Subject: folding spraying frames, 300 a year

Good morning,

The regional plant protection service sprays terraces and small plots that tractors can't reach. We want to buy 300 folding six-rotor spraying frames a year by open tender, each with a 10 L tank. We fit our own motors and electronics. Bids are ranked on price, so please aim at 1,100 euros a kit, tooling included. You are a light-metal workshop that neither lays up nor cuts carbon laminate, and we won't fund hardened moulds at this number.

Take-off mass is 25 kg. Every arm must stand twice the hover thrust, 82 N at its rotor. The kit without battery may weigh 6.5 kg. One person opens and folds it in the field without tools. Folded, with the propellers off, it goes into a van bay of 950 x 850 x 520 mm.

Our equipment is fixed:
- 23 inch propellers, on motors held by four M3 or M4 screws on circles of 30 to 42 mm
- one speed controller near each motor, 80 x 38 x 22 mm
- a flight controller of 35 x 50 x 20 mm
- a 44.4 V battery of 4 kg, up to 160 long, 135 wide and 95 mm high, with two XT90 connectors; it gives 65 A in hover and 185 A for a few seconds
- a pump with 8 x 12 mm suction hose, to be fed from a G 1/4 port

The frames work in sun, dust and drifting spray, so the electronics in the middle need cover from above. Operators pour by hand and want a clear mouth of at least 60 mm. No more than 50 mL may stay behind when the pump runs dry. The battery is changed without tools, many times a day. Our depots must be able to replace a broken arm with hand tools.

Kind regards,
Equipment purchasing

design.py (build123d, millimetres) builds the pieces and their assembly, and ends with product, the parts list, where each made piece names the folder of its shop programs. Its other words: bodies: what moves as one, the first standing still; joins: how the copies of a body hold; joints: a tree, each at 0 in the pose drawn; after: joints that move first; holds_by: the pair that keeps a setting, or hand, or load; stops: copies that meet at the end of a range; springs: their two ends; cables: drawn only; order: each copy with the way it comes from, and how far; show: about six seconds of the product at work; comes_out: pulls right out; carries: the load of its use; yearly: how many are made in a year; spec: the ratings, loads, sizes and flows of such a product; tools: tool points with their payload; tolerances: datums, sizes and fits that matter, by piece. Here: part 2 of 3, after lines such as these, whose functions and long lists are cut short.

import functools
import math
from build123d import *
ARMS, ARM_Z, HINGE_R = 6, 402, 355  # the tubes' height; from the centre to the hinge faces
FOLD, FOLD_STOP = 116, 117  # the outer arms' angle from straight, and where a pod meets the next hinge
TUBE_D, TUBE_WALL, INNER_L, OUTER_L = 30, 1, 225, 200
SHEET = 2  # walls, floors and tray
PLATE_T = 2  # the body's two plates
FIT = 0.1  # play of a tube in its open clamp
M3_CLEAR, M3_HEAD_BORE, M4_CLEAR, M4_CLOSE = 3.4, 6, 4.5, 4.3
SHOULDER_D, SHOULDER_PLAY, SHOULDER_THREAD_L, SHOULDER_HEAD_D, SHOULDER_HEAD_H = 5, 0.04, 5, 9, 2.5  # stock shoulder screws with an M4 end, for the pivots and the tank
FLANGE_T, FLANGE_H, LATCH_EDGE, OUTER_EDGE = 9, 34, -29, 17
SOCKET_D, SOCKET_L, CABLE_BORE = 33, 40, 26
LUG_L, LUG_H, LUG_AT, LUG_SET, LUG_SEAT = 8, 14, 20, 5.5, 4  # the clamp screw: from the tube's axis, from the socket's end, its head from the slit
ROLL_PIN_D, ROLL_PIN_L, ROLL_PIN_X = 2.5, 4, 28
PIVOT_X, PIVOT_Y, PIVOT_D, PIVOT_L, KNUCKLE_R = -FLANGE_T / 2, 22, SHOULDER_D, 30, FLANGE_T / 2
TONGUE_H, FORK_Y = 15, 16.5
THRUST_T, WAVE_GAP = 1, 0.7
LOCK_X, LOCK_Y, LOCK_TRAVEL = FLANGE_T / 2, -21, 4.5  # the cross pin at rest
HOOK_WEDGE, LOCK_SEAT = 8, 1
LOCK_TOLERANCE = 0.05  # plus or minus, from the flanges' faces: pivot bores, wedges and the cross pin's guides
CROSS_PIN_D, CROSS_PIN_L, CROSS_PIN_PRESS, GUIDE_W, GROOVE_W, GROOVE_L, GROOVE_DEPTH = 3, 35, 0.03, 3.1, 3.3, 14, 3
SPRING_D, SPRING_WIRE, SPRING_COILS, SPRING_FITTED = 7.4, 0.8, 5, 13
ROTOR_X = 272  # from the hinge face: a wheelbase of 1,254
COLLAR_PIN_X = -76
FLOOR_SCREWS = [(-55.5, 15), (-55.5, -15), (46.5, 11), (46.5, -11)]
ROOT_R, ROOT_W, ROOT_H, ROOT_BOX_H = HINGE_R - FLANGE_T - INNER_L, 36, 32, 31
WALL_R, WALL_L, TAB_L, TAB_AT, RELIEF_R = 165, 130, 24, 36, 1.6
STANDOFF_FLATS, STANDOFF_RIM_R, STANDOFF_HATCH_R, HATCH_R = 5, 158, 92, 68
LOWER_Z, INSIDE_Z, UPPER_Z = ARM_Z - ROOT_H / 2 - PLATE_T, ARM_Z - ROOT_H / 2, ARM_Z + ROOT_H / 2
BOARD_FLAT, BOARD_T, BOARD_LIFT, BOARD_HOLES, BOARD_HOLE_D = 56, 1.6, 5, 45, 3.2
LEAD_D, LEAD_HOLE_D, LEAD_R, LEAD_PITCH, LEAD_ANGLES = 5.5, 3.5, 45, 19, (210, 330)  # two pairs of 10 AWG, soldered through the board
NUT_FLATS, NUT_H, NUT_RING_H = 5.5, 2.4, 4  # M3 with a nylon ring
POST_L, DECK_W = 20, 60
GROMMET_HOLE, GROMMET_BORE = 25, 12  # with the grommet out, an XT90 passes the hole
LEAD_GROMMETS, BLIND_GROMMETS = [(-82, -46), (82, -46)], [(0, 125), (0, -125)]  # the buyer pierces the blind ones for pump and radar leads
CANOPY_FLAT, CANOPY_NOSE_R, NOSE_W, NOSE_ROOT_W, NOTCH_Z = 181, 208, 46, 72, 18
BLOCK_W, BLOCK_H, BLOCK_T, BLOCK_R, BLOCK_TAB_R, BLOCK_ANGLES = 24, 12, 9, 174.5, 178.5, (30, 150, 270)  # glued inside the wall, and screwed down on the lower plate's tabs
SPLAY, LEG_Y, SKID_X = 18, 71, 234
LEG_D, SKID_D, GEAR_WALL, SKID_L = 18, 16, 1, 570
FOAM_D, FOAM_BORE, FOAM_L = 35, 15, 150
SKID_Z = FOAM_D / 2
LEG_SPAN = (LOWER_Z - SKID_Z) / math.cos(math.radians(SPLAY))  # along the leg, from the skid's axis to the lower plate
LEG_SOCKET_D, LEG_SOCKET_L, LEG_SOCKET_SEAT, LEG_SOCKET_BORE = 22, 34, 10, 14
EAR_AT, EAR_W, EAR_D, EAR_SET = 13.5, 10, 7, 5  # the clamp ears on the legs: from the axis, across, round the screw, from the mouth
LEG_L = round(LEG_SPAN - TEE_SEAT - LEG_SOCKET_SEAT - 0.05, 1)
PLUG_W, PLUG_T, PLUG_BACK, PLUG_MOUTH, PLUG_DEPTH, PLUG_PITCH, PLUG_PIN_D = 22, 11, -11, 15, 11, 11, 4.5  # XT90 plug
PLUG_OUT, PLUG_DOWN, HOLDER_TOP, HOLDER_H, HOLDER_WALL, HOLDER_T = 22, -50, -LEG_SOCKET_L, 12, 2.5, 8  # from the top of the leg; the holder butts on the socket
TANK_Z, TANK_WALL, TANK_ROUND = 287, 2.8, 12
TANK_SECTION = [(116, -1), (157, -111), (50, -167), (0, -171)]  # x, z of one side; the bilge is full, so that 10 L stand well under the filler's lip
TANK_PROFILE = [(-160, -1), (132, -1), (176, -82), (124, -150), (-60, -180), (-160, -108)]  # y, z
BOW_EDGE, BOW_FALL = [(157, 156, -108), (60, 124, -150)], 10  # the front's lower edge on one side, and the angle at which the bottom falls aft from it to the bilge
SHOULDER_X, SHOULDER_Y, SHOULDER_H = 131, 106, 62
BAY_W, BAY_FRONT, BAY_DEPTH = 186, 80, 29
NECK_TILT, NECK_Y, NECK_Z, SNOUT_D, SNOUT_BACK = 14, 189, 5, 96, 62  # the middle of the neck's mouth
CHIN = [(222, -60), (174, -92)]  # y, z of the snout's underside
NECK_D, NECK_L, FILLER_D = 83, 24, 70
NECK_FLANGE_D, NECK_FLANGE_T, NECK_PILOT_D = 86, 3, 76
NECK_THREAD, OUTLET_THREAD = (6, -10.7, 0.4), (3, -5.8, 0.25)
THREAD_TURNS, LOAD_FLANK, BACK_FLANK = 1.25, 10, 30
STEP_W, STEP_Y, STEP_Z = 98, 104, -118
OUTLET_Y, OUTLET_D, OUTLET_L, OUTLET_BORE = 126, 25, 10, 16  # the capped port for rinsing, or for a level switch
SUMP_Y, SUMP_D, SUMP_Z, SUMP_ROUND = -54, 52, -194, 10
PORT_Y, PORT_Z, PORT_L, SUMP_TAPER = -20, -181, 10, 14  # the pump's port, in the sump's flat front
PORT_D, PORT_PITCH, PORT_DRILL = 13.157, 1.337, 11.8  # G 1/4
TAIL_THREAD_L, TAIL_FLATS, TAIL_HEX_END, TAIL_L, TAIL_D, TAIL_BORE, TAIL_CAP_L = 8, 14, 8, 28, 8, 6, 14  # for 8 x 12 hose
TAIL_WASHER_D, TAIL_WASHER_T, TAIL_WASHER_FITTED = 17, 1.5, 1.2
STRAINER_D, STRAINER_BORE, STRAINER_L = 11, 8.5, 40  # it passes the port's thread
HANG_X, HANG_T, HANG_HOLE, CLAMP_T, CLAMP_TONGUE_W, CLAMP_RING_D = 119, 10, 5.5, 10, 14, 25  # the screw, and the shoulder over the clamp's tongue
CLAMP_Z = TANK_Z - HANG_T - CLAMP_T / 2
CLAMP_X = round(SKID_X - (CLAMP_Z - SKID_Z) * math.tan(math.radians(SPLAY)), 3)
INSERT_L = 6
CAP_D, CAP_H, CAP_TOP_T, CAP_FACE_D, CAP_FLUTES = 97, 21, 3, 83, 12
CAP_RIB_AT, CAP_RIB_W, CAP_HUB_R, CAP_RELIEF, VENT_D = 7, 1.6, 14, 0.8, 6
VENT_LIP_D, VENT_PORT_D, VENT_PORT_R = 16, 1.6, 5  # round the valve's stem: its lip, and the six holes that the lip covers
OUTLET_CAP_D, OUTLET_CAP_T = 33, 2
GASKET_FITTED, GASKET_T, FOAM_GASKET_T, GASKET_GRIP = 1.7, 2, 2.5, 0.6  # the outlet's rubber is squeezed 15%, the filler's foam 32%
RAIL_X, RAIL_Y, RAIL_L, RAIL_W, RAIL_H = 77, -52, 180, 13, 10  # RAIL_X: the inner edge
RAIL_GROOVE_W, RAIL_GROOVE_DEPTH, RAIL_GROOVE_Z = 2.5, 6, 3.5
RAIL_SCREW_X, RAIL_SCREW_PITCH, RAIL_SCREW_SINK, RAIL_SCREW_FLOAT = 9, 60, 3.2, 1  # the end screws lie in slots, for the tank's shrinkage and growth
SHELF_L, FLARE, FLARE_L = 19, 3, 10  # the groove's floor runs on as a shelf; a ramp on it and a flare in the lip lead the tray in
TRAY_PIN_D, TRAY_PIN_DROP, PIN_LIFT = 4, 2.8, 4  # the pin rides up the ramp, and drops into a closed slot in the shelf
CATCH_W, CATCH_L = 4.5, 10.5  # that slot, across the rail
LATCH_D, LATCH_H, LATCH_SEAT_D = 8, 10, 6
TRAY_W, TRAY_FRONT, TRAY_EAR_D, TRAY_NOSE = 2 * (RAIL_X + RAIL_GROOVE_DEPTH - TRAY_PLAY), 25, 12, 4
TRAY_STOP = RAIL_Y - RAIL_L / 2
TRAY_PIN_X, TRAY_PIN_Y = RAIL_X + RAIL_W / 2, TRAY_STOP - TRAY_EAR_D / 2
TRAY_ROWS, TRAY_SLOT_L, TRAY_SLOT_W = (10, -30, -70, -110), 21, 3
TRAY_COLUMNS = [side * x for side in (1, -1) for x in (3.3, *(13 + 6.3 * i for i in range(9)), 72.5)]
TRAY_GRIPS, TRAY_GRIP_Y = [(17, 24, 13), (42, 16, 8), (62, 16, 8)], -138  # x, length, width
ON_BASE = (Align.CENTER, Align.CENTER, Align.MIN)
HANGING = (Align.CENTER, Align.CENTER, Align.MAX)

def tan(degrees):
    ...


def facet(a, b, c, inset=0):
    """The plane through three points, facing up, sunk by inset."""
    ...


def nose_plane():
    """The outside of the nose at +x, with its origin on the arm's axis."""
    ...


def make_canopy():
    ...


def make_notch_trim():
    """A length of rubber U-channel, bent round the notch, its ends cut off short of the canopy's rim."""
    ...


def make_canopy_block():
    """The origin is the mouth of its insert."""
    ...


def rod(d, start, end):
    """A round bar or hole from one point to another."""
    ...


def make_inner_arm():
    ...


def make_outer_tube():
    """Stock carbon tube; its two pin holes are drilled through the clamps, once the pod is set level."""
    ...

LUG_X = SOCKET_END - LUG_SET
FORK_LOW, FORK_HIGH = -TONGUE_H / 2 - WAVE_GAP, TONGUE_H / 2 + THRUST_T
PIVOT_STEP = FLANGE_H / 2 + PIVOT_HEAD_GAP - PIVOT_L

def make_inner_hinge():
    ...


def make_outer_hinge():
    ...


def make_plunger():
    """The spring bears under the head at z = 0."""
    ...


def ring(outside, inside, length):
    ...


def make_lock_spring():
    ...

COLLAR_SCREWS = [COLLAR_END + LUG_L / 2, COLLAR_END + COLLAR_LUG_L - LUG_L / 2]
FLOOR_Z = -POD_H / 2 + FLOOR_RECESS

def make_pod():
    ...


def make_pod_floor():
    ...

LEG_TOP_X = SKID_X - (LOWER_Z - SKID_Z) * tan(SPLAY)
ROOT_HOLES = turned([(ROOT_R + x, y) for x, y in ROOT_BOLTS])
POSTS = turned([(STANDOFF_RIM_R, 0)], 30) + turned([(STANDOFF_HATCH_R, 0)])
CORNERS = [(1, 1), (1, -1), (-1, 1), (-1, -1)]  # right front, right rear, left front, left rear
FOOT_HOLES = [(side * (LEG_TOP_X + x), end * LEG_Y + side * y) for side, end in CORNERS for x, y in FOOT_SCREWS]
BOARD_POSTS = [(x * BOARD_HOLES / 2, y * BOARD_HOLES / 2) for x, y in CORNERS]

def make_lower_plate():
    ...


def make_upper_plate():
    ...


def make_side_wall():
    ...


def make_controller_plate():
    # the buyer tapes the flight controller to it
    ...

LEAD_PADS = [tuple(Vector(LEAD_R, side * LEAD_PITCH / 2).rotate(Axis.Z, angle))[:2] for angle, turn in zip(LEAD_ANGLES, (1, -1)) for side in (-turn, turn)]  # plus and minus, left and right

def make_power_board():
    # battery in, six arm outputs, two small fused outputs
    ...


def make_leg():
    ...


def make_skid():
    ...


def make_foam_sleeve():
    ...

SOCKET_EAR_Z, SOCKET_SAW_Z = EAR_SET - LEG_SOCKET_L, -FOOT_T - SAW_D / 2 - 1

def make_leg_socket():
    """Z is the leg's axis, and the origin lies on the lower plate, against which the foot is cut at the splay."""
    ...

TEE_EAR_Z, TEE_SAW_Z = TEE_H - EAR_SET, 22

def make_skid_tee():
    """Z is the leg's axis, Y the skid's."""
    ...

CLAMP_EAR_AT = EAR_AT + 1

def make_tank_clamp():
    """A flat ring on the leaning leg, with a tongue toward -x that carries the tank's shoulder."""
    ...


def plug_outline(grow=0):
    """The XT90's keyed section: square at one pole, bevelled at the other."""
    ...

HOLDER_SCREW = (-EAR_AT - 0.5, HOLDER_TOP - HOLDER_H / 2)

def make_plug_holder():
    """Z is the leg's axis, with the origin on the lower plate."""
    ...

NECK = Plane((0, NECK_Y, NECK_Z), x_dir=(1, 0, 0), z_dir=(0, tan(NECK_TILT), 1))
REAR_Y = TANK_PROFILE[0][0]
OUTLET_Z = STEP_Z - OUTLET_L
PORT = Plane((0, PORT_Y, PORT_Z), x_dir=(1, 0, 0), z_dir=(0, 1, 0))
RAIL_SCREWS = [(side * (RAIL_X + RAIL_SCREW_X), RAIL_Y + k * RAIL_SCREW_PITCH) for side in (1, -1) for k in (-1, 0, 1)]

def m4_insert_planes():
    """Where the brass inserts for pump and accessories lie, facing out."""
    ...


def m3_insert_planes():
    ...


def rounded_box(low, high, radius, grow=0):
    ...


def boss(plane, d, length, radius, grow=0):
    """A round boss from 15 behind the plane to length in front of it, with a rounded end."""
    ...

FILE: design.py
def thread_bead(neck_d, thread, in_cap=False):
    """The two halves of a right-hand buttress thread on a neck whose mouth is at z = 0, or of the one in its cap, whose load flank lies under the neck's."""
    pitch, start, play = thread
    depth, width, rise = pitch / 2, 0.45 * pitch, pitch * THREAD_TURNS / 2
    root, out = (neck_d / 2 + depth + play, -1) if in_cap else (neck_d / 2, 1)
    z = start + (play * tan(LOAD_FLANK) - width - 0.03 - GASKET_FITTED) * in_cap
    corners = [(r, side * (width / 2 + (depth / 2 - r) * tan(flank))) for r, side, flank in ((-0.5, -1, LOAD_FLANK), (depth, -1, LOAD_FLANK), (depth, 1, BACK_FLANK), (-0.5, 1, BACK_FLANK))]
    with BuildPart() as bead:
        with BuildSketch(Plane.XZ):
            Polygon(*[(root + out * r, z + out * h) for r, h in corners], align=None)
        with BuildLine():
            Helix(pitch, rise, root, center=(0, 0, z))
        sweep(is_frenet=True)
    return [bead.part, Pos(0, 0, rise) * Rot(0, 0, 180 * THREAD_TURNS) * bead.part]


def tank_body(inset):
    with BuildPart() as body:
        with BuildSketch(Plane.XZ):
            Polygon(*[(-x, z) for x, z in TANK_SECTION], *TANK_SECTION[-2::-1], align=None)
            offset(amount=-inset, kind=Kind.INTERSECTION)
        extrude(amount=250, both=True)
        with BuildSketch(Plane.YZ):
            Polygon(*TANK_PROFILE[::-1], align=None)
            offset(amount=-inset, kind=Kind.INTERSECTION)
        extrude(amount=250, both=True, mode=Mode.INTERSECT)
        for side in (1, -1):
            outer, inner = (Vector(side * x, y, z) for x, y, z in BOW_EDGE)
            split(bisect_by=facet(outer, inner, inner - Vector(0, 1, tan(BOW_FALL)), inset=-inset), keep=Keep.TOP)
        fillet(body.edges(), TANK_ROUND - inset)
    return body.part


def tank_shoulders(inset):
    return rounded_box((-SHOULDER_X, -SHOULDER_Y, -SHOULDER_H), (SHOULDER_X, SHOULDER_Y, 0), 6, -inset)


def tank_snout(inset):
    (y0, z0), (y1, z1) = CHIN
    with BuildPart() as snout:
        with BuildSketch(NECK.offset(-NECK_L - inset)):
            Circle(SNOUT_D / 2 - inset)
            Rectangle(SNOUT_D - 2 * inset, SNOUT_BACK, align=(Align.CENTER, Align.MAX))
        extrude(amount=-200)
        split(bisect_by=facet((0, y0, z0), (1, y0, z0), (0, y1, z1), inset=-inset), keep=Keep.TOP)
        ends = snout.faces().filter_by(GeomType.PLANE).filter_by(lambda f: abs(f.normal_at().Z) > 0.5).sort_by(Axis.Z)
        fillet(ends[0].edges().sort_by(Axis.Y)[1:], 9 - inset)
        fillet(ends[-1].edges().sort_by(Axis.Y)[1:], 4.8 - inset)
        split(bisect_by=Plane.XY.offset(STEP_Z + 10), keep=Keep.TOP)
    return snout.part


def tank_sump(inset):
    """Round at the back, and narrowing to the flat face of the pump's port."""
    r, front = SUMP_D / 2 - inset, PORT_Y - inset
    x, y, _ = Vector(r, 0).rotate(Axis.Z, SUMP_TAPER) + Vector(0, SUMP_Y)
    half = x - (front - y) * tan(SUMP_TAPER)
    with BuildPart() as sump:
        with BuildSketch(Plane.XY.offset(SUMP_Z + inset)):
            with BuildLine():
                ThreePointArc((-x, y), (0, SUMP_Y - r), (x, y))
                Polyline((x, y), (half, front), (-half, front), (-x, y))
            make_face()
        extrude(amount=50)
        fillet(sump.edges().group_by(Axis.Z)[0].sort_by(Axis.Y)[:-1], SUMP_ROUND - inset)
        fillet(sump.faces().sort_by(Axis.Y)[-1].edges().sort_by(Axis.Z)[:-1], 5 - inset)
    return sump.part


def clamp_pocket(side, end, grow=0):
    """The room in a shoulder for a clamp's tongue, run on out of the tank's side."""
    half = CLAMP_TONGUE_W / 2 + 1
    xs = sorted((side * (HANG_X - half), side * (SHOULDER_X + 30)))
    return rounded_box((xs[0], end * LEG_Y - half, -HANG_T - CLAMP_T - 0.5), (xs[1], end * LEG_Y + half, -HANG_T), 0.8, grow)


@functools.cache
def tank_form(inset):
    """The tank as a solid: its outside at inset 0, the liquid's room at one wall."""
    with BuildPart() as tank:
        add(tank_body(inset))
        add(tank_shoulders(inset))
        fillet(tank.edges(Select.NEW), 2 + inset)
        add(tank_snout(inset))
        fillet(tank.edges(Select.NEW), 3 + inset)
        add(tank_sump(inset))
        fillet(tank.edges(Select.NEW), 2 + inset)
        add(rounded_box((-BAY_W / 2, 2 * REAR_Y, -BAY_DEPTH), (BAY_W / 2, BAY_FRONT, 50), 3, inset), mode=Mode.SUBTRACT)
        fillet(tank.edges(Select.NEW), 5 - inset)
        add(rounded_box((-STEP_W / 2, STEP_Y, 2 * STEP_Z), (STEP_W / 2, 2 * STEP_Y, STEP_Z), 3, inset), mode=Mode.SUBTRACT)
        fillet(tank.edges(Select.NEW), 5 - inset)
        add(boss(Plane((0, OUTLET_Y, STEP_Z), z_dir=(0, 0, -1)), OUTLET_D, OUTLET_L, 1, -inset))
        if inset:
            fillet(tank.edges(Select.NEW), inset)
        for side, end in CORNERS:  # the pockets, and a tube down to each for the screw
            add(clamp_pocket(side, end, inset), mode=Mode.SUBTRACT)
            add(rod(HANG_HOLE + 2 * inset, (side * HANG_X, end * LEG_Y, 1), (side * HANG_X, end * LEG_Y, -HANG_T - 1)), mode=Mode.SUBTRACT)
        # blind seats for the inserts, so that none can leak, and the socket that is opened and tapped for the pump
        seats = [(p, 5, INSERT_L + 1) for p in m4_insert_planes()] + [(p, 4, INSERT_L + 1) for p in m3_insert_planes()] + [(PORT, PORT_DRILL, PORT_L)]
        add([boss(Plane(p.origin, z_dir=-p.z_dir), d, depth, 0, inset) for p, d, depth in seats], mode=Mode.SUBTRACT)
        if not inset:
            add([Pos(0, OUTLET_Y, OUTLET_Z) * Rot(180, 0, 0) * bead for bead in thread_bead(OUTLET_D, OUTLET_THREAD)])
    return tank.part


def make_tank():
    with BuildPart() as tank:
        add(tank_form(0))
        add(tank_form(TANK_WALL), mode=Mode.SUBTRACT)
        add(rod(NECK_PILOT_D, NECK.origin, NECK.origin - NECK.z_dir * (NECK_L + 2 * TANK_WALL)), mode=Mode.SUBTRACT)
        add(rod(OUTLET_BORE, (0, OUTLET_Y, OUTLET_Z - 1), (0, OUTLET_Y, OUTLET_Z + 2 * TANK_WALL)), mode=Mode.SUBTRACT)
        add(rod(PORT_D, PORT.origin + PORT.z_dir, PORT.origin - PORT.z_dir * (PORT_L + TANK_WALL + 1)), mode=Mode.SUBTRACT)
    return tank.part


def make_filler_neck():
    """A stock injection-moulded neck, spin-welded to the snout: it holds its thread to size, which the tank's own moulding can't."""
    with BuildPart() as neck:
        Cylinder(NECK_D / 2, NECK_L, align=HANGING)
        fillet(neck.edges().filter_by(GeomType.CIRCLE).sort_by(Axis.Z)[-1], 0.8)
        with Locations((0, 0, -NECK_L)):
            Cylinder(NECK_FLANGE_D / 2, NECK_FLANGE_T, align=ON_BASE)
            Cylinder(NECK_PILOT_D / 2 - FIT, TANK_WALL, align=HANGING)
        add(thread_bead(NECK_D, NECK_THREAD))
        Cylinder(FILLER_D / 2, NECK_L + TANK_WALL, align=HANGING, mode=Mode.SUBTRACT)
    return neck.part


def cap_bore(neck_d, thread, depth):
    """A cap's inside: the gasket's seat, and the wider skirt that carries the thread."""
    pitch, _, play = thread
    with BuildPart() as bore:
        Cylinder(neck_d / 2 + play, GASKET_FITTED, align=HANGING)
        with Locations((0, 0, -GASKET_FITTED)):
            Cylinder((neck_d + pitch) / 2 + play, depth, align=HANGING)
    return bore.part


def cap_form(outside, height, top):
    """A cap's outside; the origin is the middle of the face that presses the gasket."""
    with BuildPart() as cap:
        with Locations((0, 0, top - height)):
            Cone(outside / 2, outside / 2 - height * tan(1), height, align=ON_BASE)
    return cap.part


def flutes(outside, height, top, count, width, depth):
    """Finger flutes round a cap, drafted with its side."""
    with BuildPart() as cuts:
        with Locations((0, 0, top - height)):
            with PolarLocations(outside / 2 + width - depth, count, start_angle=180 / count):
                Cone(width, width + height * tan(1), height, align=ON_BASE)
    return cuts.part


@functools.cache
def filler_cap_form():
    with BuildPart() as cap:
        add(cap_form(CAP_D, CAP_H, CAP_TOP_T))
        chamfer(cap.edges().filter_by(GeomType.CIRCLE).sort_by(Axis.Z)[-1], (CAP_D - CAP_FACE_D) / 2 - 0.4, 3.5, reference=cap.faces().sort_by(Axis.Z)[-1])
        add(flutes(CAP_D, CAP_H, CAP_TOP_T, CAP_FLUTES, 14, 1.5), mode=Mode.SUBTRACT)
        with BuildSketch(Plane.XY.offset(CAP_TOP_T)):  # sunk fields between a rim, a ring and four pairs of ribs
            Circle(CAP_FACE_D / 2 - CAP_RIB_W)
            for turn in (0, 90):
                with Locations(Rot(0, 0, turn)):
                    with Locations((0, CAP_RIB_AT), (0, -CAP_RIB_AT)):
                        Rectangle(CAP_D, CAP_RIB_W, mode=Mode.SUBTRACT)
            Circle(CAP_HUB_R, mode=Mode.SUBTRACT)
            Circle(CAP_HUB_R - 2.5)
        extrude(amount=-CAP_RELIEF, mode=Mode.SUBTRACT)
        add(rod(VENT_D, (0, 0, CAP_TOP_T), (0, 0, -1)), mode=Mode.SUBTRACT)  # for the valve's stem, through which air comes in as the pump draws
        with PolarLocations(VENT_PORT_R, 6):  # these let pressure out under the valve's lip
            Cylinder(VENT_PORT_D / 2, 2 * CAP_TOP_T + 2, mode=Mode.SUBTRACT)
    return cap.part


def make_filler_cap():
    with BuildPart() as cap:
        add(filler_cap_form())
        add(cap_bore(NECK_D, NECK_THREAD, CAP_H), mode=Mode.SUBTRACT)
        add(thread_bead(NECK_D, NECK_THREAD, in_cap=True))
    return cap.part


OUTLET_CAP_H = OUTLET_CAP_T + GASKET_FITTED + OUTLET_L - 1.7


@functools.cache
def outlet_cap_form():
    with BuildPart() as cap:
        add(cap_form(OUTLET_CAP_D, OUTLET_CAP_H, OUTLET_CAP_T))
        fillet(cap.edges().filter_by(GeomType.CIRCLE).sort_by(Axis.Z)[-1], 1.5)
        add(flutes(OUTLET_CAP_D, OUTLET_CAP_H, OUTLET_CAP_T, CAP_FLUTES, 3, 0.5), mode=Mode.SUBTRACT)
    return cap.part


def make_outlet_cap():
    with BuildPart() as cap:
        add(outlet_cap_form())
        add(cap_bore(OUTLET_D, OUTLET_THREAD, OUTLET_CAP_H), mode=Mode.SUBTRACT)
        add(thread_bead(OUTLET_D, OUTLET_THREAD, in_cap=True))
    return cap.part


FILLER_GASKET, OUTLET_GASKET = (NECK_D + 2 * NECK_THREAD[2] + GASKET_GRIP, FILLER_D + 5), (OUTLET_D + 2 * OUTLET_THREAD[2] + GASKET_GRIP, OUTLET_BORE)


def make_filler_gasket():
    return ring(*FILLER_GASKET, FOAM_GASKET_T)  # closed-cell EPDM, which 2 N m on the cap squeezes home


def make_outlet_gasket():
    return ring(*OUTLET_GASKET, GASKET_T)


def make_tray_rail():
    """The groove opens toward -x. Both ends are alike, so the same rail serves both sides."""
    end, tip, roof = RAIL_L / 2, RAIL_L / 2 + SHELF_L, RAIL_GROOVE_Z + RAIL_GROOVE_W
    side = [(tip, 0), (tip, RAIL_GROOVE_Z - FLARE), (tip - FLARE_L, RAIL_GROOVE_Z), (end, RAIL_GROOVE_Z), (end, RAIL_H)]
    groove = [(end, RAIL_GROOVE_Z), (end, roof + FLARE), (end - FLARE_L, roof)]
    with BuildPart() as rail:
        with BuildSketch(Plane.YZ):
            Polygon(*side, *[(-y, z) for y, z in side[::-1]], align=None)
        extrude(amount=RAIL_W)
        with BuildSketch(Plane.YZ):
            Polygon(*groove, *[(-y, z) for y, z in groove[::-1]], align=None)
        extrude(amount=RAIL_GROOVE_DEPTH, mode=Mode.SUBTRACT)
        for d, depth in ((M3_CLEAR, RAIL_H), (M3_HEAD_BORE, RAIL_SCREW_SINK)):
            with BuildSketch(Plane.XY.offset(RAIL_H)):
                with Locations((RAIL_SCREW_X, 0)):
                    Circle(d / 2)
                    with GridLocations(0, 2 * RAIL_SCREW_PITCH, 1, 2):
                        SlotCenterToCenter(2 * RAIL_SCREW_FLOAT, d, rotation=90)
            extrude(amount=-depth, mode=Mode.SUBTRACT)
        with BuildSketch():
            with Locations((RAIL_W / 2, 0)):
                with GridLocations(0, 2 * (RAIL_Y - TRAY_PIN_Y), 1, 2):
                    SlotOverall(CATCH_L, CATCH_W)
        extrude(amount=RAIL_GROOVE_Z, mode=Mode.SUBTRACT)
    return rail.part


def make_battery_tray():
    with BuildPart() as tray:
        with BuildSketch() as plan:
            with Locations((0, TRAY_STOP)):
                Rectangle(TRAY_W, TRAY_FRONT - TRAY_STOP, align=(Align.CENTER, Align.MIN))
            chamfer(plan.vertices().group_by(Axis.Y)[-1], TRAY_NOSE)  # leads it in sideways
            with Locations((0, TRAY_PIN_Y)):  # ears that stop against the rails' ends; either takes the latch
                RectangleRounded(2 * (RAIL_X + RAIL_W), TRAY_EAR_D, 2)
                with GridLocations(2 * TRAY_PIN_X, 0, 2, 1):
                    Circle(LATCH_SEAT_D / 2, mode=Mode.SUBTRACT)
            with Locations(*[(x, y) for y in TRAY_ROWS for x in TRAY_COLUMNS]):
                SlotOverall(TRAY_SLOT_L, TRAY_SLOT_W, rotation=90, mode=Mode.SUBTRACT)
            for x, length, width in TRAY_GRIPS:
                with Locations((x, TRAY_GRIP_Y), (-x, TRAY_GRIP_Y)):
                    SlotOverall(length, width, mode=Mode.SUBTRACT)
        extrude(amount=SHEET)
    return tray.part


# ---------------------------------------------------------------- bought parts

def hex_socket(key, top, depth):
    with BuildPart() as socket:
        with BuildSketch(Plane.XY.offset(top)):
            RegularPolygon(key / 2, 6, major_radius=False)
        extrude(amount=-depth)
    return socket.part


def cap_screw(length):
    d, head, key = 3, 5.5, 2.5
    with BuildPart() as screw:
        Cylinder(head / 2, d, align=ON_BASE)
        chamfer(screw.edges().sort_by(Axis.Z)[-1], d / 10)
        Cylinder(d / 2, length, align=HANGING)
        add(hex_socket(key, d, 0.55 * d), mode=Mode.SUBTRACT)
    return screw.part


def button_screw(d, length):
    head, key = 0.55 * d, {3: 2, 4: 2.5}[d]
    with BuildPart() as screw:
        Cylinder(0.95 * d, head, align=ON_BASE)
        fillet(screw.edges().sort_by(Axis.Z)[-1], 0.85 * head)
        Cylinder(d / 2, length, align=HANGING)
        add(hex_socket(key, head, 0.6 * head), mode=Mode.SUBTRACT)
    return screw.part


def shoulder_screw(length):
    """The head's underside is at z = 0."""
    with BuildPart() as screw:
        Cylinder((SHOULDER_D - SHOULDER_PLAY) / 2, length, align=HANGING)
        chamfer(screw.edges().filter_by(GeomType.CIRCLE).sort_by(Axis.Z)[0], 0.15)
        Cylinder(SHOULDER_HEAD_D / 2, SHOULDER_HEAD_H, align=ON_BASE)
        fillet(screw.edges().filter_by(GeomType.CIRCLE).sort_by(Axis.Z)[-1], 1)
        Cylinder(2, length + SHOULDER_THREAD_L, align=HANGING)
        add(hex_socket(3, SHOULDER_HEAD_H, 2), mode=Mode.SUBTRACT)
    return screw.part


def make_lock_nut():
    with BuildPart() as nut:
        add(hex_socket(NUT_FLATS, NUT_H, NUT_H))
        Cylinder(0.47 * NUT_FLATS, NUT_RING_H, align=ON_BASE)
        Cylinder(1.5, NUT_RING_H, align=ON_BASE, mode=Mode.SUBTRACT)
    return nut.part


def hex_standoff(length):
    with BuildPart() as standoff:
        add(hex_socket(STANDOFF_FLATS, length, length))
        Cylinder(1.5, length, align=ON_BASE, mode=Mode.SUBTRACT)
    return standoff.part


def make_cross_pin():
    with BuildPart() as pin:
        Cylinder(CROSS_PIN_D / 2, CROSS_PIN_L, align=ON_BASE)
        chamfer(pin.edges().filter_by(GeomType.CIRCLE), 0.3)
    return pin.part


def insert(d):
    with BuildPart() as part:
        Cylinder((d + 1) / 2, INSERT_L, align=HANGING)
        Cylinder(d / 2, INSERT_L, align=HANGING, mode=Mode.SUBTRACT)
    return part.part


def rubber_grommet(blind=False):
    """A flange on the plate, and a tapered lip that snaps under it; a blind one has a skin across its bore."""
    r = GROMMET_HOLE / 2
    with BuildPart() as grommet:
        with BuildSketch(Plane.XZ):
            Polygon((GROMMET_BORE / 2, -2), (r - 0.5, -2), (r + 1, 0), (r, 0), (r, PLATE_T), (r + 2, PLATE_T), (r + 1.5, PLATE_T + 2), (GROMMET_BORE / 2, PLATE_T + 2), align=None)
        revolve()
        if blind:
            Cylinder(GROMMET_BORE / 2, 1, align=ON_BASE)
    return grommet.part


def make_battery_plug():
    """XT90 male housing; its mouth faces +y."""
    with BuildPart() as plug:
        with BuildSketch(Plane.XZ.offset(-PLUG_BACK)):
            add(plug_outline())
        extrude(amount=PLUG_BACK - PLUG_MOUTH)
        with BuildSketch(Plane.XZ.offset(-PLUG_MOUTH)):
            add(plug_outline(-1))
        extrude(amount=PLUG_DEPTH, mode=Mode.SUBTRACT)
        add([rod(PLUG_PIN_D, (0, PLUG_BACK, z), (0, PLUG_MOUTH, z)) for z in (PLUG_PITCH / 2, -PLUG_PITCH / 2)], mode=Mode.SUBTRACT)
    return plug.part


def make_plug_pin():
    length = PLUG_MOUTH - PLUG_BACK - 1
    with BuildPart() as pin:
        Cylinder(PLUG_PIN_D / 2, length, align=ON_BASE)
        add(rod(2, (0, 0, length), (0, 0, length - 8)), mode=Mode.SUBTRACT)
    return pin.part


def make_latch_body():
    """The housing of the tray's index plunger, whose knurl is pressed into the tray's ear; its spring is inside."""
    with BuildPart() as body:
        add([rod(LATCH_SEAT_D + 0.1, (0, 0, -SHEET), (0, 0, 0)), rod(LATCH_D, (0, 0, 0), (0, 0, LATCH_H))])
        add([rod(TRAY_PIN_D + FIT, (0, 0, -SHEET), (0, 0, LATCH_H)), rod(LATCH_SEAT_D, (0, 0, 1), (0, 0, 2 + PIN_LIFT))], mode=Mode.SUBTRACT)
    return body.part


def make_tray_pin():
    with BuildPart() as pin:
        add(rod(TRAY_PIN_D, (0, 0, -SHEET - TRAY_PIN_DROP), (0, 0, LATCH_H)))
        fillet(pin.edges().filter_by(GeomType.CIRCLE).sort_by(Axis.Z)[0], 0.5)
        add([rod(LATCH_SEAT_D - 0.2, (0, 0, 1), (0, 0, 2)), rod(5, (0, 0, LATCH_H), (0, 0, LATCH_H + 2.5))])
        with Locations((0, 0, LATCH_H + 1.3 + 6.5)):
            Torus(6.5, 0.6, rotation=(90, 0, 0))
    return pin.part


def make_vent_valve():
    """A duckbill under the cap lets air in, and the lip on top lifts to let pressure out. The cap's inner face is at z = 0."""
    r, collar = VENT_D / 2, 2
    with BuildPart() as valve:
        with BuildSketch(Plane.XY.offset(-collar)):
            Circle(r + 0.9)
        with BuildSketch(Plane.XY.offset(-collar - 7)):
            Ellipse(r + 0.9, 0.6)
        loft()
        Cylinder(r + 0.9, collar, align=HANGING)  # holds it in the cap, and leaves the holes free
        Cylinder(r, CAP_TOP_T, align=ON_BASE)
        with Locations((0, 0, CAP_TOP_T)):
            Cylinder(VENT_LIP_D / 2, CAP_RELIEF, align=HANGING)
        add(rod(3, (0, 0, CAP_TOP_T + 1), (0, 0, 0.5 - collar)), mode=Mode.SUBTRACT)
    return valve.part


def make_inlet_filter():
    """A basket whose rim lies on the neck."""
    with BuildPart() as basket:
        add(ring(FILLER_D + 4, FILLER_D - 4, 1.2))
        Cone(FILLER_D / 2 - 8, FILLER_D / 2 - 0.3, 40, align=HANGING)
        Cone(FILLER_D / 2 - 9.3, FILLER_D / 2 - 2, 38.5, align=HANGING, mode=Mode.SUBTRACT)
        with Locations((0, 0, -21)):
            with PolarLocations(FILLER_D / 2 - 4, 6):
                Box(16, 20, 26, mode=Mode.SUBTRACT)
    return basket.part


def make_hose_tail():
    """G 1/4 below z = 0."""
    seat, collar, r = TAIL_WASHER_FITTED, TAIL_WASHER_FITTED + 2, TAIL_D / 2
    with BuildPart() as tail:
        with BuildSketch(Plane.XZ):
            Polygon((0, -TAIL_THREAD_L), (PORT_D / 2, -TAIL_THREAD_L), (PORT_D / 2, seat), (TAIL_WASHER_D / 2, seat), (TAIL_WASHER_D / 2, collar), (r, collar),
                    (r, TAIL_L - 10), (r + 0.5, TAIL_L - 10), (r, TAIL_L - 5), (r + 0.5, TAIL_L - 5), (r - 0.3, TAIL_L), (0, TAIL_L), align=None)
        revolve()
        add(hex_socket(TAIL_FLATS, TAIL_HEX_END, TAIL_HEX_END - collar))
        add(rod(STRAINER_BORE + 0.08, (0, 0, 0), (0, 0, -TAIL_THREAD_L - 5)))  # the strainer's spigot
        Cylinder(TAIL_BORE / 2, 2 * TAIL_L, mode=Mode.SUBTRACT)
    return tail.part


def make_outlet_filter():
    """The finger strainer on the hose tail's inner end, which comes out with it."""
    with BuildPart() as strainer:
        Cylinder(STRAINER_D / 2, STRAINER_L, align=HANGING)
        Cylinder(STRAINER_BORE / 2, STRAINER_L - 1.5, align=HANGING, mode=Mode.SUBTRACT)
        with Locations((0, 0, -STRAINER_L / 2 - 2)):
            Box(STRAINER_D, 6.5, STRAINER_L - 12, mode=Mode.SUBTRACT)
    return strainer.part


def make_tail_cap():
    """Stretched over the barbs, it shuts the tail while no hose is on."""
    with BuildPart() as cap:
        with Locations((0, 0, 2)):
            Cylinder(TAIL_D / 2 + 2, TAIL_CAP_L + 2, align=HANGING)
        fillet(cap.edges().filter_by(GeomType.CIRCLE).sort_by(Axis.Z)[-1], 1.5)
        Cylinder(TAIL_D / 2, TAIL_CAP_L, align=HANGING, mode=Mode.SUBTRACT)
    return cap.part


# ---------------------------------------------------------------- where everything lies

FLIP, TO_PLUS_Y, TO_MINUS_Y, TO_MINUS_X = Rot(180, 0, 0), Rot(-90, 0, 0), Rot(90, 0, 0), Rot(0, -90, 0)
SPOKES = [Rot(0, 0, 60 * k) for k in range(ARMS)]
HINGES = [spoke * Pos(HINGE_R, 0, ARM_Z) for spoke in SPOKES]
PIVOTS = [hinge * Pos(PIVOT_X, PIVOT_Y) for hinge in HINGES]
FOLDED = [pivot * Rot(0, 0, FOLD) * Pos(-PIVOT_X, -PIVOT_Y) for pivot in PIVOTS]
LOCKS = [arm * Pos(LOCK_X, LATCH_EDGE - SPRING_FITTED) * TO_PLUS_Y for arm in FOLDED]
PODS = [arm * Pos(ROTOR_X, 0) for arm in FOLDED]
SIDES = {1: Rot(0, 0, 0), -1: Rot(0, 0, 180)}
LEGS = [Pos(side * LEG_TOP_X, end * LEG_Y, LOWER_Z) * SIDES[side] * Rot(0, -SPLAY, 0) for side, end in CORNERS]
TEES = [leg * Pos(0, 0, -LEG_SPAN) * Rot(0, 0, 180) for leg in LEGS]
CLAMPS = [Pos(side * CLAMP_X, end * LEG_Y, CLAMP_Z) * SIDES[side] for side, end in CORNERS]
HOLDERS = [LEGS[3], LEGS[1]]  # the rear legs, left and right
PLUGS = [leg * Pos(PLUG_OUT, 0, PLUG_DOWN) * SIDES[side] for leg, side in zip(HOLDERS, SIDES)]  # both face aft
PLUG_PINS = [plug * Pos(0, PLUG_BACK, side * PLUG_PITCH / 2) * TO_PLUS_Y for plug in PLUGS for side in (1, -1)]
BLOCKS = [Rot(0, 0, angle) * Pos(BLOCK_R, 0, INSIDE_Z) for angle in BLOCK_ANGLES]
TANK = Pos(0, 0, TANK_Z)
FILLER = TANK * NECK.location
OUTLET = TANK * Pos(0, OUTLET_Y, OUTLET_Z) * FLIP
TAIL = TANK * PORT.location
TAIL_TIP = TAIL * Pos(0, 0, TAIL_L)
BAY_Z = TANK_Z - BAY_DEPTH
TRAY_PIN = Pos(TRAY_PIN_X, TRAY_PIN_Y, BAY_Z + RAIL_GROOVE_Z + SHEET)
BOARD_Z = INSIDE_Z + BOARD_LIFT
DECK_Z = BOARD_Z + BOARD_T + POST_L
ROLL_PIN_R = SOCKET_D / 2 - ROLL_PIN_L - 0.1

if __name__ == "__main__":
    inner_arm, outer_tube, inner_hinge, outer_hinge = make_inner_arm(), make_outer_tube(), make_inner_hinge(), make_outer_hinge()
    pivot_screw, plunger, lock_spring, cross_pin = shoulder_screw(PIVOT_L), make_plunger(), make_lock_spring(), make_cross_pin()
    pod, pod_floor, side_wall, notch_trim, tray_rail = make_pod(), make_pod_floor(), make_side_wall(), make_notch_trim(), make_tray_rail()
    leg, skid, foam_sleeve, leg_socket, skid_tee, tank_clamp = make_leg(), make_skid(), make_foam_sleeve(), make_leg_socket(), make_skid_tee(), make_tank_clamp()

    m3x8, m3x10, m3x12, m3x14 = cap_screw(8), cap_screw(10), cap_screw(12), cap_screw(14)
    floor_screw, root_screw, tank_screw, lock_nut = button_screw(3, 8), button_screw(4, 10), shoulder_screw(HANG_T), make_lock_nut()
    canopy_block, plug_holder, battery_plug, grommet, blind_grommet = make_canopy_block(), make_plug_holder(), make_battery_plug(), rubber_grommet(), rubber_grommet(blind=True)
    thrust_washer, wave_washer, roll_pin = ring(10, 5.1, THRUST_T), ring(10, 5.3, 0.5), ring(ROLL_PIN_D, 1.5, ROLL_PIN_L)
    standoff, post, spacer = hex_standoff(ROOT_H), hex_standoff(POST_L), ring(6, 3.2, BOARD_LIFT)
    m4_insert, m3_insert, plug_pin = insert(4), insert(3), make_plug_pin()
    assembly = Compound(children=[
        Pos(0, 0, LOWER_Z) * make_lower_plate(),  # Lower plate-1
        Pos(0, 0, UPPER_Z) * make_upper_plate(),  # Upper plate-1
        *[spoke * Rot(0, 0, 30) * Pos(WALL_R - SHEET / 2, 0, ARM_Z) * Plane.YZ.location * side_wall for spoke in SPOKES],  # Side wall
        *[Pos(x, y, INSIDE_Z) * standoff for x, y in POSTS],  # Standoff
        *[Pos(x, y, LOWER_Z) * FLIP * m3x8 for x, y in POSTS],  # Lower screw
        *[Pos(x, y, UPPER_Z + PLATE_T) * m3x8 for x, y in POSTS],  # Upper screw
        *[Pos(x, y, LOWER_Z) * FLIP * root_screw for x, y in ROOT_HOLES],  # Root screw
        *[Pos(x, y, UPPER_Z + PLATE_T) * root_screw for x, y in ROOT_HOLES],  # Root screw
        Pos(0, 0, BOARD_Z) * make_power_board(),  # Power board-1
        *[Pos(x, y, INSIDE_Z) * spacer for x, y in BOARD_POSTS],  # Board spacer
        *[Pos(x, y, BOARD_Z + BOARD_T) * post for x, y in BOARD_POSTS],  # Board post
        *[Pos(x, y, LOWER_Z) * FLIP * m3x14 for x, y in BOARD_POSTS],  # Board screw
        Pos(0, 0, DECK_Z) * make_controller_plate(),  # Controller plate-1
        *[Pos(x, y, DECK_Z + SHEET) * m3x8 for x, y in BOARD_POSTS],  # Controller screw
        *[Pos(x, y, LOWER_Z) * grommet for x, y in LEAD_GROMMETS],  # Grommet
        *[Pos(x, y, LOWER_Z) * blind_grommet for x, y in BLIND_GROMMETS],  # Blind grommet
        Pos(0, 0, ARM_Z - NOTCH_Z) * make_canopy(),  # Canopy-1
        *[spoke * Pos(0, 0, ARM_Z - NOTCH_Z) * nose_plane().location * notch_trim for spoke in SPOKES],  # Notch trim
        *[at * canopy_block for at in BLOCKS],  # Canopy block
        *[at * FLIP * m3_insert for at in BLOCKS],  # Canopy insert
        *[at * Pos(0, 0, -PLATE_T) * FLIP * m3x8 for at in BLOCKS],  # Canopy screw
        *[spoke * Pos(ROOT_R, 0, ARM_Z) * inner_arm for spoke in SPOKES],  # Inner arm
        *[hinge * inner_hinge for hinge in HINGES],  # Inner hinge
        *[arm * outer_hinge for arm in FOLDED],  # Outer hinge
        *[pivot * Pos(0, 0, PIVOT_STEP + PIVOT_L) * pivot_screw for pivot in PIVOTS],  # Pivot screw
        *[pivot * Pos(0, 0, TONGUE_H / 2) * thrust_washer for pivot in PIVOTS],  # Thrust washer
        *[pivot * Pos(0, 0, FORK_LOW + 0.1) * wave_washer for pivot in PIVOTS],  # Wave washer
        *[lock * plunger for lock in LOCKS],  # Plunger
        *[lock * lock_spring for lock in LOCKS],  # Lock spring
        *[arm * Pos(LOCK_X, LOCK_Y, -CROSS_PIN_L / 2) * cross_pin for arm in FOLDED],  # Cross pin
        *[arm * Pos(FLANGE_T, 0) * outer_tube for arm in FOLDED],  # Outer tube
        *[at * pod for at in PODS],  # Pod
        *[at * Pos(0, 0, FLOOR_Z) * pod_floor for at in PODS],  # Pod floor
        *[at * Pos(x, y, FLOOR_Z) * FLIP * floor_screw for at in PODS for x, y in FLOOR_SCREWS],  # Floor screw
        *[hinge * Pos(-LUG_X, -LUG_AT, -LUG_SEAT) * FLIP * m3x10 for hinge in HINGES],  # Hinge screw
        *[arm * Pos(LUG_X, -LUG_AT, -LUG_SEAT) * FLIP * m3x10 for arm in FOLDED],  # Hinge screw
        *[at * Pos(x, -LUG_SEAT, -LUG_AT) * TO_MINUS_Y * m3x10 for at in PODS for x in COLLAR_SCREWS],  # Collar screw
        *[hinge * Pos(-ROLL_PIN_X, 0, ROLL_PIN_R) * roll_pin for hinge in HINGES],  # Roll pin
        *[arm * Pos(ROLL_PIN_X, 0, ROLL_PIN_R) * roll_pin for arm in FOLDED],  # Roll pin
        *[at * Pos(COLLAR_PIN_X, -ROLL_PIN_R) * TO_MINUS_Y * roll_pin for at in PODS],  # Roll pin
        *[at * leg_socket for at in LEGS],  # Leg socket
        *[Pos(x, y, INSIDE_Z) * m3x8 for x, y in FOOT_HOLES],  # Foot screw
        *[at * Pos(EAR_AT, EAR_W / 2, SOCKET_EAR_Z) * TO_PLUS_Y * m3x10 for at in LEGS],  # Socket screw
        *[at * Pos(0, 0, -LEG_SOCKET_SEAT - LEG_L) * leg for at in LEGS],  # Leg
        *[at * skid_tee for at in TEES],  # Skid tee
        *[at * seat * m3x10 for at in TEES for seat in (Pos(-EAR_W / 2, EAR_AT, TEE_EAR_Z) * TO_MINUS_X, Pos(-EAR_AT, 0, EAR_W / 2))],  # Tee screw
        *[Pos(side * SKID_X, -SKID_L / 2, SKID_Z) * TO_PLUS_Y * skid for side in SIDES],  # Skid
        *[Pos(side * SKID_X, end * (SKID_L - FOAM_L - 2) / 2 - FOAM_L / 2, SKID_Z) * TO_PLUS_Y * foam_sleeve for side, end in CORNERS],  # Foam sleeve
        *[at * plug_holder for at in HOLDERS],  # Plug holder
        *[at * Pos(HOLDER_SCREW[0], -EAR_W / 2, HOLDER_SCREW[1]) * TO_MINUS_Y * m3x14 for at in HOLDERS],  # Holder screw
        *[at * Pos(HOLDER_SCREW[0], EAR_W / 2, HOLDER_SCREW[1]) * TO_PLUS_Y * Rot(0, 0, 30) * lock_nut for at in HOLDERS],  # Holder nut
        *[at * battery_plug for at in PLUGS],  # Battery plug
        *[at * plug_pin for at in PLUG_PINS],  # Plug pin
        TANK * make_tank(),  # Tank-1
        *[at * tank_clamp for at in CLAMPS],  # Tank clamp
        *[at * Pos(CLAMP_EAR_AT, EAR_W / 2) * TO_PLUS_Y * m3x10 for at in CLAMPS],  # Clamp screw
        *[Pos(side * HANG_X, end * LEG_Y, TANK_Z) * tank_screw for side, end in CORNERS],  # Tank screw
        *[TANK * plane.location * m4_insert for plane in m4_insert_planes()],  # Accessory insert
        *[TANK * plane.location * m3_insert for plane in m3_insert_planes()],  # Rail insert
        FILLER * make_filler_neck(),  # Filler neck-1
        FILLER * Pos(0, 0, GASKET_FITTED) * make_filler_cap(),  # Filler cap-1
        FILLER * Pos(0, 0, GASKET_FITTED - FOAM_GASKET_T) * make_filler_gasket(),  # Filler gasket-1
        FILLER * Pos(0, 0, GASKET_FITTED) * make_vent_valve(),  # Vent valve-1
        FILLER * make_inlet_filter(),  # Inlet filter-1
        OUTLET * Pos(0, 0, GASKET_FITTED) * make_outlet_cap(),  # Outlet cap-1
        OUTLET * Pos(0, 0, GASKET_FITTED - GASKET_T) * make_outlet_gasket(),  # Outlet gasket-1
        TAIL * make_hose_tail(),  # Hose tail-1
        TAIL * ring(TAIL_WASHER_D, PORT_D, TAIL_WASHER_T),  # Tail washer-1
        TAIL * Pos(0, 0, -TAIL_THREAD_L) * make_outlet_filter(),  # Outlet filter-1
        TAIL_TIP * make_tail_cap(),  # Tail cap-1
        *[Pos(side * RAIL_X, RAIL_Y, BAY_Z) * turn * tray_rail for side, turn in SIDES.items()],  # Tray rail
        *[Pos(x, y, BAY_Z + RAIL_H - RAIL_SCREW_SINK) * m3x12 for x, y in RAIL_SCREWS],  # Rail screw
        Pos(0, 0, BAY_Z + RAIL_GROOVE_Z) * make_battery_tray(),  # Battery tray-1
        TRAY_PIN * make_latch_body(),  # Tray latch-1
        TRAY_PIN * make_tray_pin(),  # Tray pin-1
    ])


# ---------------------------------------------------------------- the product

def point(place, *at):
    return [round(v, 4) for v in (place * Pos(*at or (0, 0, 0))).position]


def way(place, *along):
    return [round(v, 6) for v in (place * Pos(*along)).position - place.position]


def named(name, first, last=None):
    return [f"{name}-{n}" for n in range(first, (last or first) + 1)]


def put(copies, side=None, travel=20):
    return {"put": copies if isinstance(copies, list) else [copies], **({"from": side, "travel": travel} if side else {})}


def made(folder, material, finish, *threads):
    return {"folder": folder, "material": material, "finish": finish, **({"threads": list(threads)} if threads else {})}


def thread(male, d, pitch, start, end):
    return {"male": male, "d": d, "pitch": pitch, "from": list(start), "to": list(end)}


def hinge_tolerances(side, bore_z, x, z):
    """A hinge half from its face and its socket: the pivot's bore, and the two faces at x that the cross pin bears on."""
    return {"general": "ISO 2768-mK", "datums": [[0, -CABLE_BORE / 2, TUBE_D / 2], [side * ROLL_PIN_X, 0, -(TUBE_D + FIT) / 2]],
            "features": [{"at": [PIVOT_X, PIVOT_Y, bore_z], "size": "H7", "position": 2 * LOCK_TOLERANCE},
                         *[{"at": [round(x, 3), LOCK_Y + LOCK_SEAT, up * z], "place": LOCK_TOLERANCE} for up in (1, -1)]]}


UP, DOWN, FRONT, AFT = [0, 0, 1], [0, 0, -1], [0, 1, 0], [0, -1, 0]
NUMBERS = range(1, ARMS + 1)
THRUST = 82  # N on each rotor, twice that in hover at 25 kg
ALLOY, HINGE_ALLOY, LAMINATE = "aluminium 6061-T6", "aluminium 7075-T6", "phenolic laminate"
BLACK, RED, CARBON = "#1d1d20 anodised", "#b01c22 anodised", "#2a2a2d plastic"


def arm_steps(n):
    """One arm, built on the bench from its hinge outward."""
    hinge, arm = HINGES[n - 1], FOLDED[n - 1]
    return [
        put(f"Outer hinge-{n}"),
        {"group": f"plunger {n}", "steps": [put(f"Plunger-{n}"), put(f"Lock spring-{n}", way(arm, 0, 1, 0), 32)]},
        put(f"@plunger {n}", way(arm, 0, -1, 0), 20),
        put(f"Cross pin-{n}", UP, 36),  # pressed against a stop that leaves both ends standing out alike
        put(f"Inner hinge-{n}", way(hinge, 0, -1, 0), 20),
        put([f"Thrust washer-{n}", f"Wave washer-{n}"], way(hinge, -1, 0, 0), 12),
        put(f"Pivot screw-{n}", UP, 38),
        put(f"Inner arm-{n}", way(hinge, -1, 0, 0), 45),
        put(f"Outer tube-{n}", way(arm, 1, 0, 0), 45),
        put(f"Pod-{n}", way(arm, 1, 0, 0), 30),
        put([f"Roll pin-{n}", f"Roll pin-{n + ARMS}"], UP, 6),
        put(f"Roll pin-{n + 2 * ARMS}", way(arm, 0, -1, 0), 6),
        put([f"Hinge screw-{n}", f"Hinge screw-{n + ARMS}"], DOWN, 16),
        put(named("Collar screw", 2 * n - 1, 2 * n), way(arm, 0, -1, 0), 16),
        put(f"Pod floor-{n}", DOWN, 12),
        put(named("Floor screw", 4 * n - 3, 4 * n), DOWN, 12)]


def leg_way(n):
    return way(LEGS[n - 1], 0, 0, -1)


def plug_steps(n):
    return {"group": f"plug {n}", "steps": [put(f"Plug holder-{n}"), put([f"Battery plug-{n}", *named("Plug pin", 2 * n - 1, 2 * n)], AFT, 18)]}


def tank_steps():
    """The tank with its tray, caps and clamps, and the two left legs, which lean alike."""
    inserts = [put(f"Accessory insert-{n}", list(plane.z_dir), 8) for n, plane in enumerate(m4_insert_planes(), 1)]
    filler = way(FILLER, 0, 0, 1)
    return [
        put("Tank-1"), put("Filler neck-1", filler, 10), *inserts, put(named("Rail insert", 1, 6), UP, 8),
        put(["Hose tail-1", "Tail washer-1", "Outlet filter-1"], FRONT, 52), put("Tail cap-1", FRONT, 18),
        {**put(["Outlet cap-1", "Outlet gasket-1"], DOWN, 12), "lead": OUTLET_THREAD[0], "at": point(OUTLET)},
        put("Inlet filter-1", filler, 45),
        {**put(["Filler cap-1", "Filler gasket-1", "Vent valve-1"], filler, 20), "lead": NECK_THREAD[0], "at": point(FILLER)},
        put(named("Tray rail", 1, 2), UP, 35), put(named("Rail screw", 1, 6), UP, 18),
        put("Battery tray-1", AFT, 190), put(["Tray latch-1", "Tray pin-1"], UP, 10),
        put(named("Tank clamp", 1, 2), [1, 0, 0], 20), put(named("Tank clamp", 3, 4), [-1, 0, 0], 20), put(named("Tank screw", 1, 4), UP, 24),
        put(named("Leg", 3, 4), leg_way(3), 120),
        put(named("Clamp screw", 3, 4), AFT, 14),
        plug_steps(1), put("@plug 1", way(HOLDERS[0], 0, 0, 1), 45), put("Holder screw-1", FRONT, 18), put("Holder nut-1", AFT, 6)]


def lead(k):
    """From a pin of a battery plug round the leg, up through the grommet and over into its pad on the board. Even ones are plus."""
    (x, y), pole, bend = LEAD_GROMMETS[k // 2], 1 - 2 * (k % 2), 3 * LEAD_D + 0.5
    inward = -math.copysign(1, x)
    x, y = x - inward * pole * 1.45, y + pole * 2.5
    start, rise, end = point(PLUG_PINS[k]), Vector(x, y, BOARD_Z + BOARD_T), Vector(*LEAD_PADS[k], BOARD_Z + BOARD_T)
    across, low = (end - rise).normalized(), TANK_Z + 36 + 3 * pole
    arch = [["frame", list(at + Vector(0, 0, bend)), list(across)] for at in (rise + across * bend, end - across * bend)]
    return {"d": LEAD_D, "finish": "red rubber" if pole > 0 else "black rubber", "through": [
        ["frame", start, FRONT], ["frame", [start[0] + inward * 21, y + 3, start[2] - 7], [inward, 0, -0.45]], ["frame", [x - inward * 22, y + 1, low], [inward, 0, 0]],
        ["frame", [x, y, low + 22], UP], ["frame", list(rise), UP], *arch, ["frame", list(end), DOWN]]}


product = {
    "name": "Folding six-rotor spraying frame, 10 L",
    "yearly": 300,
    # Screws in metal go in with medium threadlocker, the pivots too; the M3 clamp screws are tightened to 0.5 N m.
    "pieces": {
        "Lower plate": made("lower_plate", ALLOY, BLACK),
        "Upper plate": made("upper_plate", ALLOY, BLACK),
        "Side wall": made("side_wall", LAMINATE, CARBON),
        "Controller plate": made("controller_plate", LAMINATE, CARBON),
        "Power board": made("power_board", "FR4", "#14301c plastic"),
        "Canopy": made("canopy", "ABS", "#f2f5f8 plastic"),
        "Canopy block": made("canopy_block", "ABS", "#f2f5f8 plastic"),
        "Inner arm": made("inner_arm", "aluminium A356", "#2a2a2d paint"),
        "Inner hinge": made("inner_hinge", HINGE_ALLOY, BLACK, thread(False, 4, 0.7, (PIVOT_X, PIVOT_Y, PIVOT_STEP), (PIVOT_X, PIVOT_Y, -FLANGE_H / 2))),
        "Outer hinge": made("outer_hinge", HINGE_ALLOY, BLACK),
        "Plunger": made("plunger", "stainless steel 303", "stainless steel"),
        "Lock spring": made("lock_spring", "stainless steel 304", "stainless steel"),
        "Pod": made("pod", ALLOY, BLACK),
        "Pod floor": made("pod_floor", LAMINATE, CARBON),
        "Leg socket": made("leg_socket", ALLOY, BLACK),
        "Leg": made("leg", ALLOY, BLACK),
        "Skid tee": made("skid_tee", ALLOY, BLACK),
        "Skid": made("skid", ALLOY, BLACK),
        "Foam sleeve": made("foam_sleeve", "foam", "#303134 rubber"),
        "Plug holder": made("plug_holder", "PA12", "black plastic"),
        "Tank": made("tank", "HDPE", "#e6e9f7 plastic", thread(False, PORT_D, PORT_PITCH, (0, PORT_Y, PORT_Z), (0, PORT_Y - PORT_L, PORT_Z))),
        "Tank clamp": made("tank_clamp", ALLOY, BLACK),
        "Tray rail": made("tray_rail", ALLOY, "aluminium"),
        "Battery tray": made("battery_tray", ALLOY, BLACK),
        **{name: {"bought": "ISO4762 M3x8", "finish": "stainless steel"} for name in ("Lower screw", "Upper screw", "Controller screw", "Foot screw", "Canopy screw")},
        **{name: {"bought": "ISO4762 M3x10", "finish": "stainless steel"} for name in ("Collar screw", "Socket screw", "Tee screw", "Clamp screw", "Hinge screw")},
        **{name: {"bought": "ISO4762 M3x14", "finish": "stainless steel"} for name in ("Board screw", "Holder screw")},
        **{name: {"bought": f"low-head shoulder screw 5 x {length}, M4", "material": "stainless steel 420", "finish": "stainless steel", "grams": grams,
                  "threads": [thread(True, 4, 0.7, (0, 0, -length), (0, 0, -length - SHOULDER_THREAD_L))]} for name, length, grams in (("Pivot screw", PIVOT_L, 6), ("Tank screw", HANG_T, 3))},
        "Outer tube": {"bought": "roll-wrapped carbon tube 30 x 28 x 200", "material": "carbon fibre", "finish": CARBON, "grams": 28},
        "Notch trim": {"bought": "rubber U-channel edging for 1.5 mm sheet, cut to length", "material": "rubber EPDM", "finish": "black rubber", "grams": 2},
        "Root screw": {"bought": "ISO7380 M4x10", "finish": "stainless steel"},
        "Floor screw": {"bought": "ISO7380 M3x8", "finish": "stainless steel"},
        "Rail screw": {"bought": "ISO4762 M3x12", "finish": "stainless steel"},
        "Holder nut": {"bought": "ISO10511 M3", "finish": "stainless steel"},
        "Thrust washer": {"bought": "shim washer DIN 988 5 x 10 x 1", "material": "stainless steel 304", "finish": "stainless steel", "grams": 0.5},
        "Wave washer": {"bought": "DIN137 M5", "finish": "stainless steel"},
        "Cross pin": {"bought": "hardened stainless dowel pin ISO 8734 3 x 35", "material": "stainless steel 420", "finish": "stainless steel", "grams": 1.9},
        "Roll pin": {"bought": "spring pin ISO 8752 2.5 x 4", "material": "stainless spring steel 301", "finish": "blackened steel", "grams": 0.1},
        "Accessory insert": {"bought": "INSERT M4x6"},
        **{name: {"bought": "INSERT M3x6"} for name in ("Rail insert", "Canopy insert")},
        "Standoff": {"bought": "hexagon aluminium standoff M3 x 32", "material": ALLOY, "finish": RED, "grams": 1.4, "threads": [thread(False, 3, 0.5, (0, 0, 0), (0, 0, ROOT_H))]},
        "Board post": {"bought": "hexagon aluminium standoff M3 x 20", "material": ALLOY, "finish": RED, "grams": 0.9, "threads": [thread(False, 3, 0.5, (0, 0, 0), (0, 0, POST_L))]},
        "Board spacer": {"bought": "nylon spacer 3.2 x 6 x 5", "material": "PA6", "finish": "white plastic", "grams": 0.1},
        "Grommet": {"bought": "tapered rubber grommet 12 x 25 x 2", "material": "rubber EPDM", "finish": "black rubber", "grams": 3},
        "Blind grommet": {"bought": "tapered rubber blind grommet 25 x 2", "material": "rubber EPDM", "finish": "black rubber", "grams": 3},
        "Battery plug": {"bought": "XT90 male plug 90 A", "material": "PA6", "finish": "#f2a81d plastic", "grams": 4},
        "Plug pin": {"bought": "XT90 male plug 90 A", "material": "brass C360", "finish": "brass", "grams": 3},
        **{name: {"bought": "knurled press-in ring-pull spring plunger, pin 4 mm", "material": "stainless steel 304", "finish": "stainless steel", "grams": 2.2} for name in ("Tray latch", "Tray pin")},
        "Filler neck": {"bought": "spin-weld tank neck S90 x 6", "material": "HDPE", "finish": "#e6e9f7 plastic", "grams": 40},
        "Inlet filter": {"bought": "sprayer filler basket strainer 70 mm", "material": "PP", "finish": "white plastic", "grams": 12},
        **{name: {"bought": "vented tank cap S90 x 6 with gasket and two-way valve", "material": material, "finish": finish, "grams": grams} for name, material, finish, grams in (
            ("Filler cap", "PP", "#222224 plastic", 36), ("Filler gasket", "foam", "black rubber", 0.6), ("Vent valve", "rubber FKM", "black rubber", 0.8))},
        **{name: {"bought": "screw cap S28 x 3 with gasket", "material": material, "finish": finish, "grams": grams} for name, material, finish, grams in (
            ("Outlet cap", "PP", "#222224 plastic", 4), ("Outlet gasket", "rubber EPDM", "black rubber", 0.7))},
        **{name: {"bought": "hose tail G 1/4 x 8 mm with washer and finger strainer", "material": material, "finish": finish, "grams": grams, **more} for name, material, finish, grams, more in (
            ("Hose tail", "PP", "white plastic", 2.2, {"threads": [thread(True, PORT_D, PORT_PITCH, (0, 0, 0), (0, 0, -TAIL_THREAD_L))]}),
            ("Tail washer", "rubber EPDM", "black rubber", 0.2, {}), ("Outlet filter", "PP", "white plastic", 1, {}))},
        "Tail cap": {"bought": "rubber end cap 8 x 14", "material": "rubber EPDM", "finish": "white rubber", "grams": 1.2}},
    "bodies": {
        "frame": [],
        **{f"arm {n}": [f"Outer hinge-{n}", f"Outer tube-{n}", f"Pod-{n}", f"Pod floor-{n}", f"Lock spring-{n}", f"Hinge screw-{n + ARMS}", f"Roll pin-{n + ARMS}", f"Roll pin-{n + 2 * ARMS}",
                        *named("Collar screw", 2 * n - 1, 2 * n), *named("Floor screw", 4 * n - 3, 4 * n)] for n in NUMBERS},
        **{f"plunger {n}": [f"Plunger-{n}", f"Cross pin-{n}"] for n in NUMBERS},
        "filler cap": ["Filler cap-1", "Filler gasket-1", "Vent valve-1"],
        "outlet cap": ["Outlet cap-1", "Outlet gasket-1"],
        "tail cap": ["Tail cap-1"],
        "tray": ["Battery tray-1", "Tray latch-1"],
        "tray pin": ["Tray pin-1"]},
    "joins": [
        *[join for n in NUMBERS for join in (
            [f"Inner arm-{n}", f"Inner hinge-{n}", "clamp"], [f"Outer tube-{n}", f"Outer hinge-{n}", "clamp"], [f"Outer tube-{n}", f"Pod-{n}", "clamp"],
            [f"Inner arm-{n}", f"Inner hinge-{n}", "glue"], [f"Outer tube-{n}", f"Outer hinge-{n}", "glue"],  # epoxy: hinge and tubes are changed as one arm
            [f"Roll pin-{n}", f"Inner hinge-{n}", "press"], [f"Roll pin-{n + ARMS}", f"Outer hinge-{n}", "press"], [f"Roll pin-{n + 2 * ARMS}", f"Pod-{n}", "press"],
            [f"Cross pin-{n}", f"Plunger-{n}", "press"], [f"Notch trim-{n}", "Canopy-1", "glue"])],
        *[join for n in range(1, 5) for join in (
            [f"Leg-{n}", f"Leg socket-{n}", "clamp"], [f"Leg-{n}", f"Skid tee-{n}", "clamp"], [f"Leg-{n}", f"Tank clamp-{n}", "clamp"],
            [f"Skid-{(n + 1) // 2}", f"Skid tee-{n}", "clamp"], [f"Foam sleeve-{n}", f"Skid-{(n + 1) // 2}", "press"])],
        # the inserts are knurled, and are sunk in hot
        *[[name, "Tank-1", "press"] for name in (*named("Accessory insert", 1, len(m4_insert_planes())), *named("Rail insert", 1, 6))],
        *[join for n in range(1, len(BLOCKS) + 1) for join in ([f"Canopy insert-{n}", f"Canopy block-{n}", "press"], [f"Canopy block-{n}", "Canopy-1", "glue"])],
        *[join for n, leg in ((1, 4), (2, 2)) for join in (
            [f"Leg-{leg}", f"Plug holder-{n}", "clamp"], [f"Battery plug-{n}", f"Plug holder-{n}", "glue"], [f"Grommet-{n}", "Lower plate-1", "snap"], [f"Blind grommet-{n}", "Lower plate-1", "snap"])],
        ["Filler neck-1", "Tank-1", "weld"], ["Inlet filter-1", "Filler neck-1", "rests"], ["Outlet filter-1", "Hose tail-1", "press"], ["Tray latch-1", "Battery tray-1", "press"]],
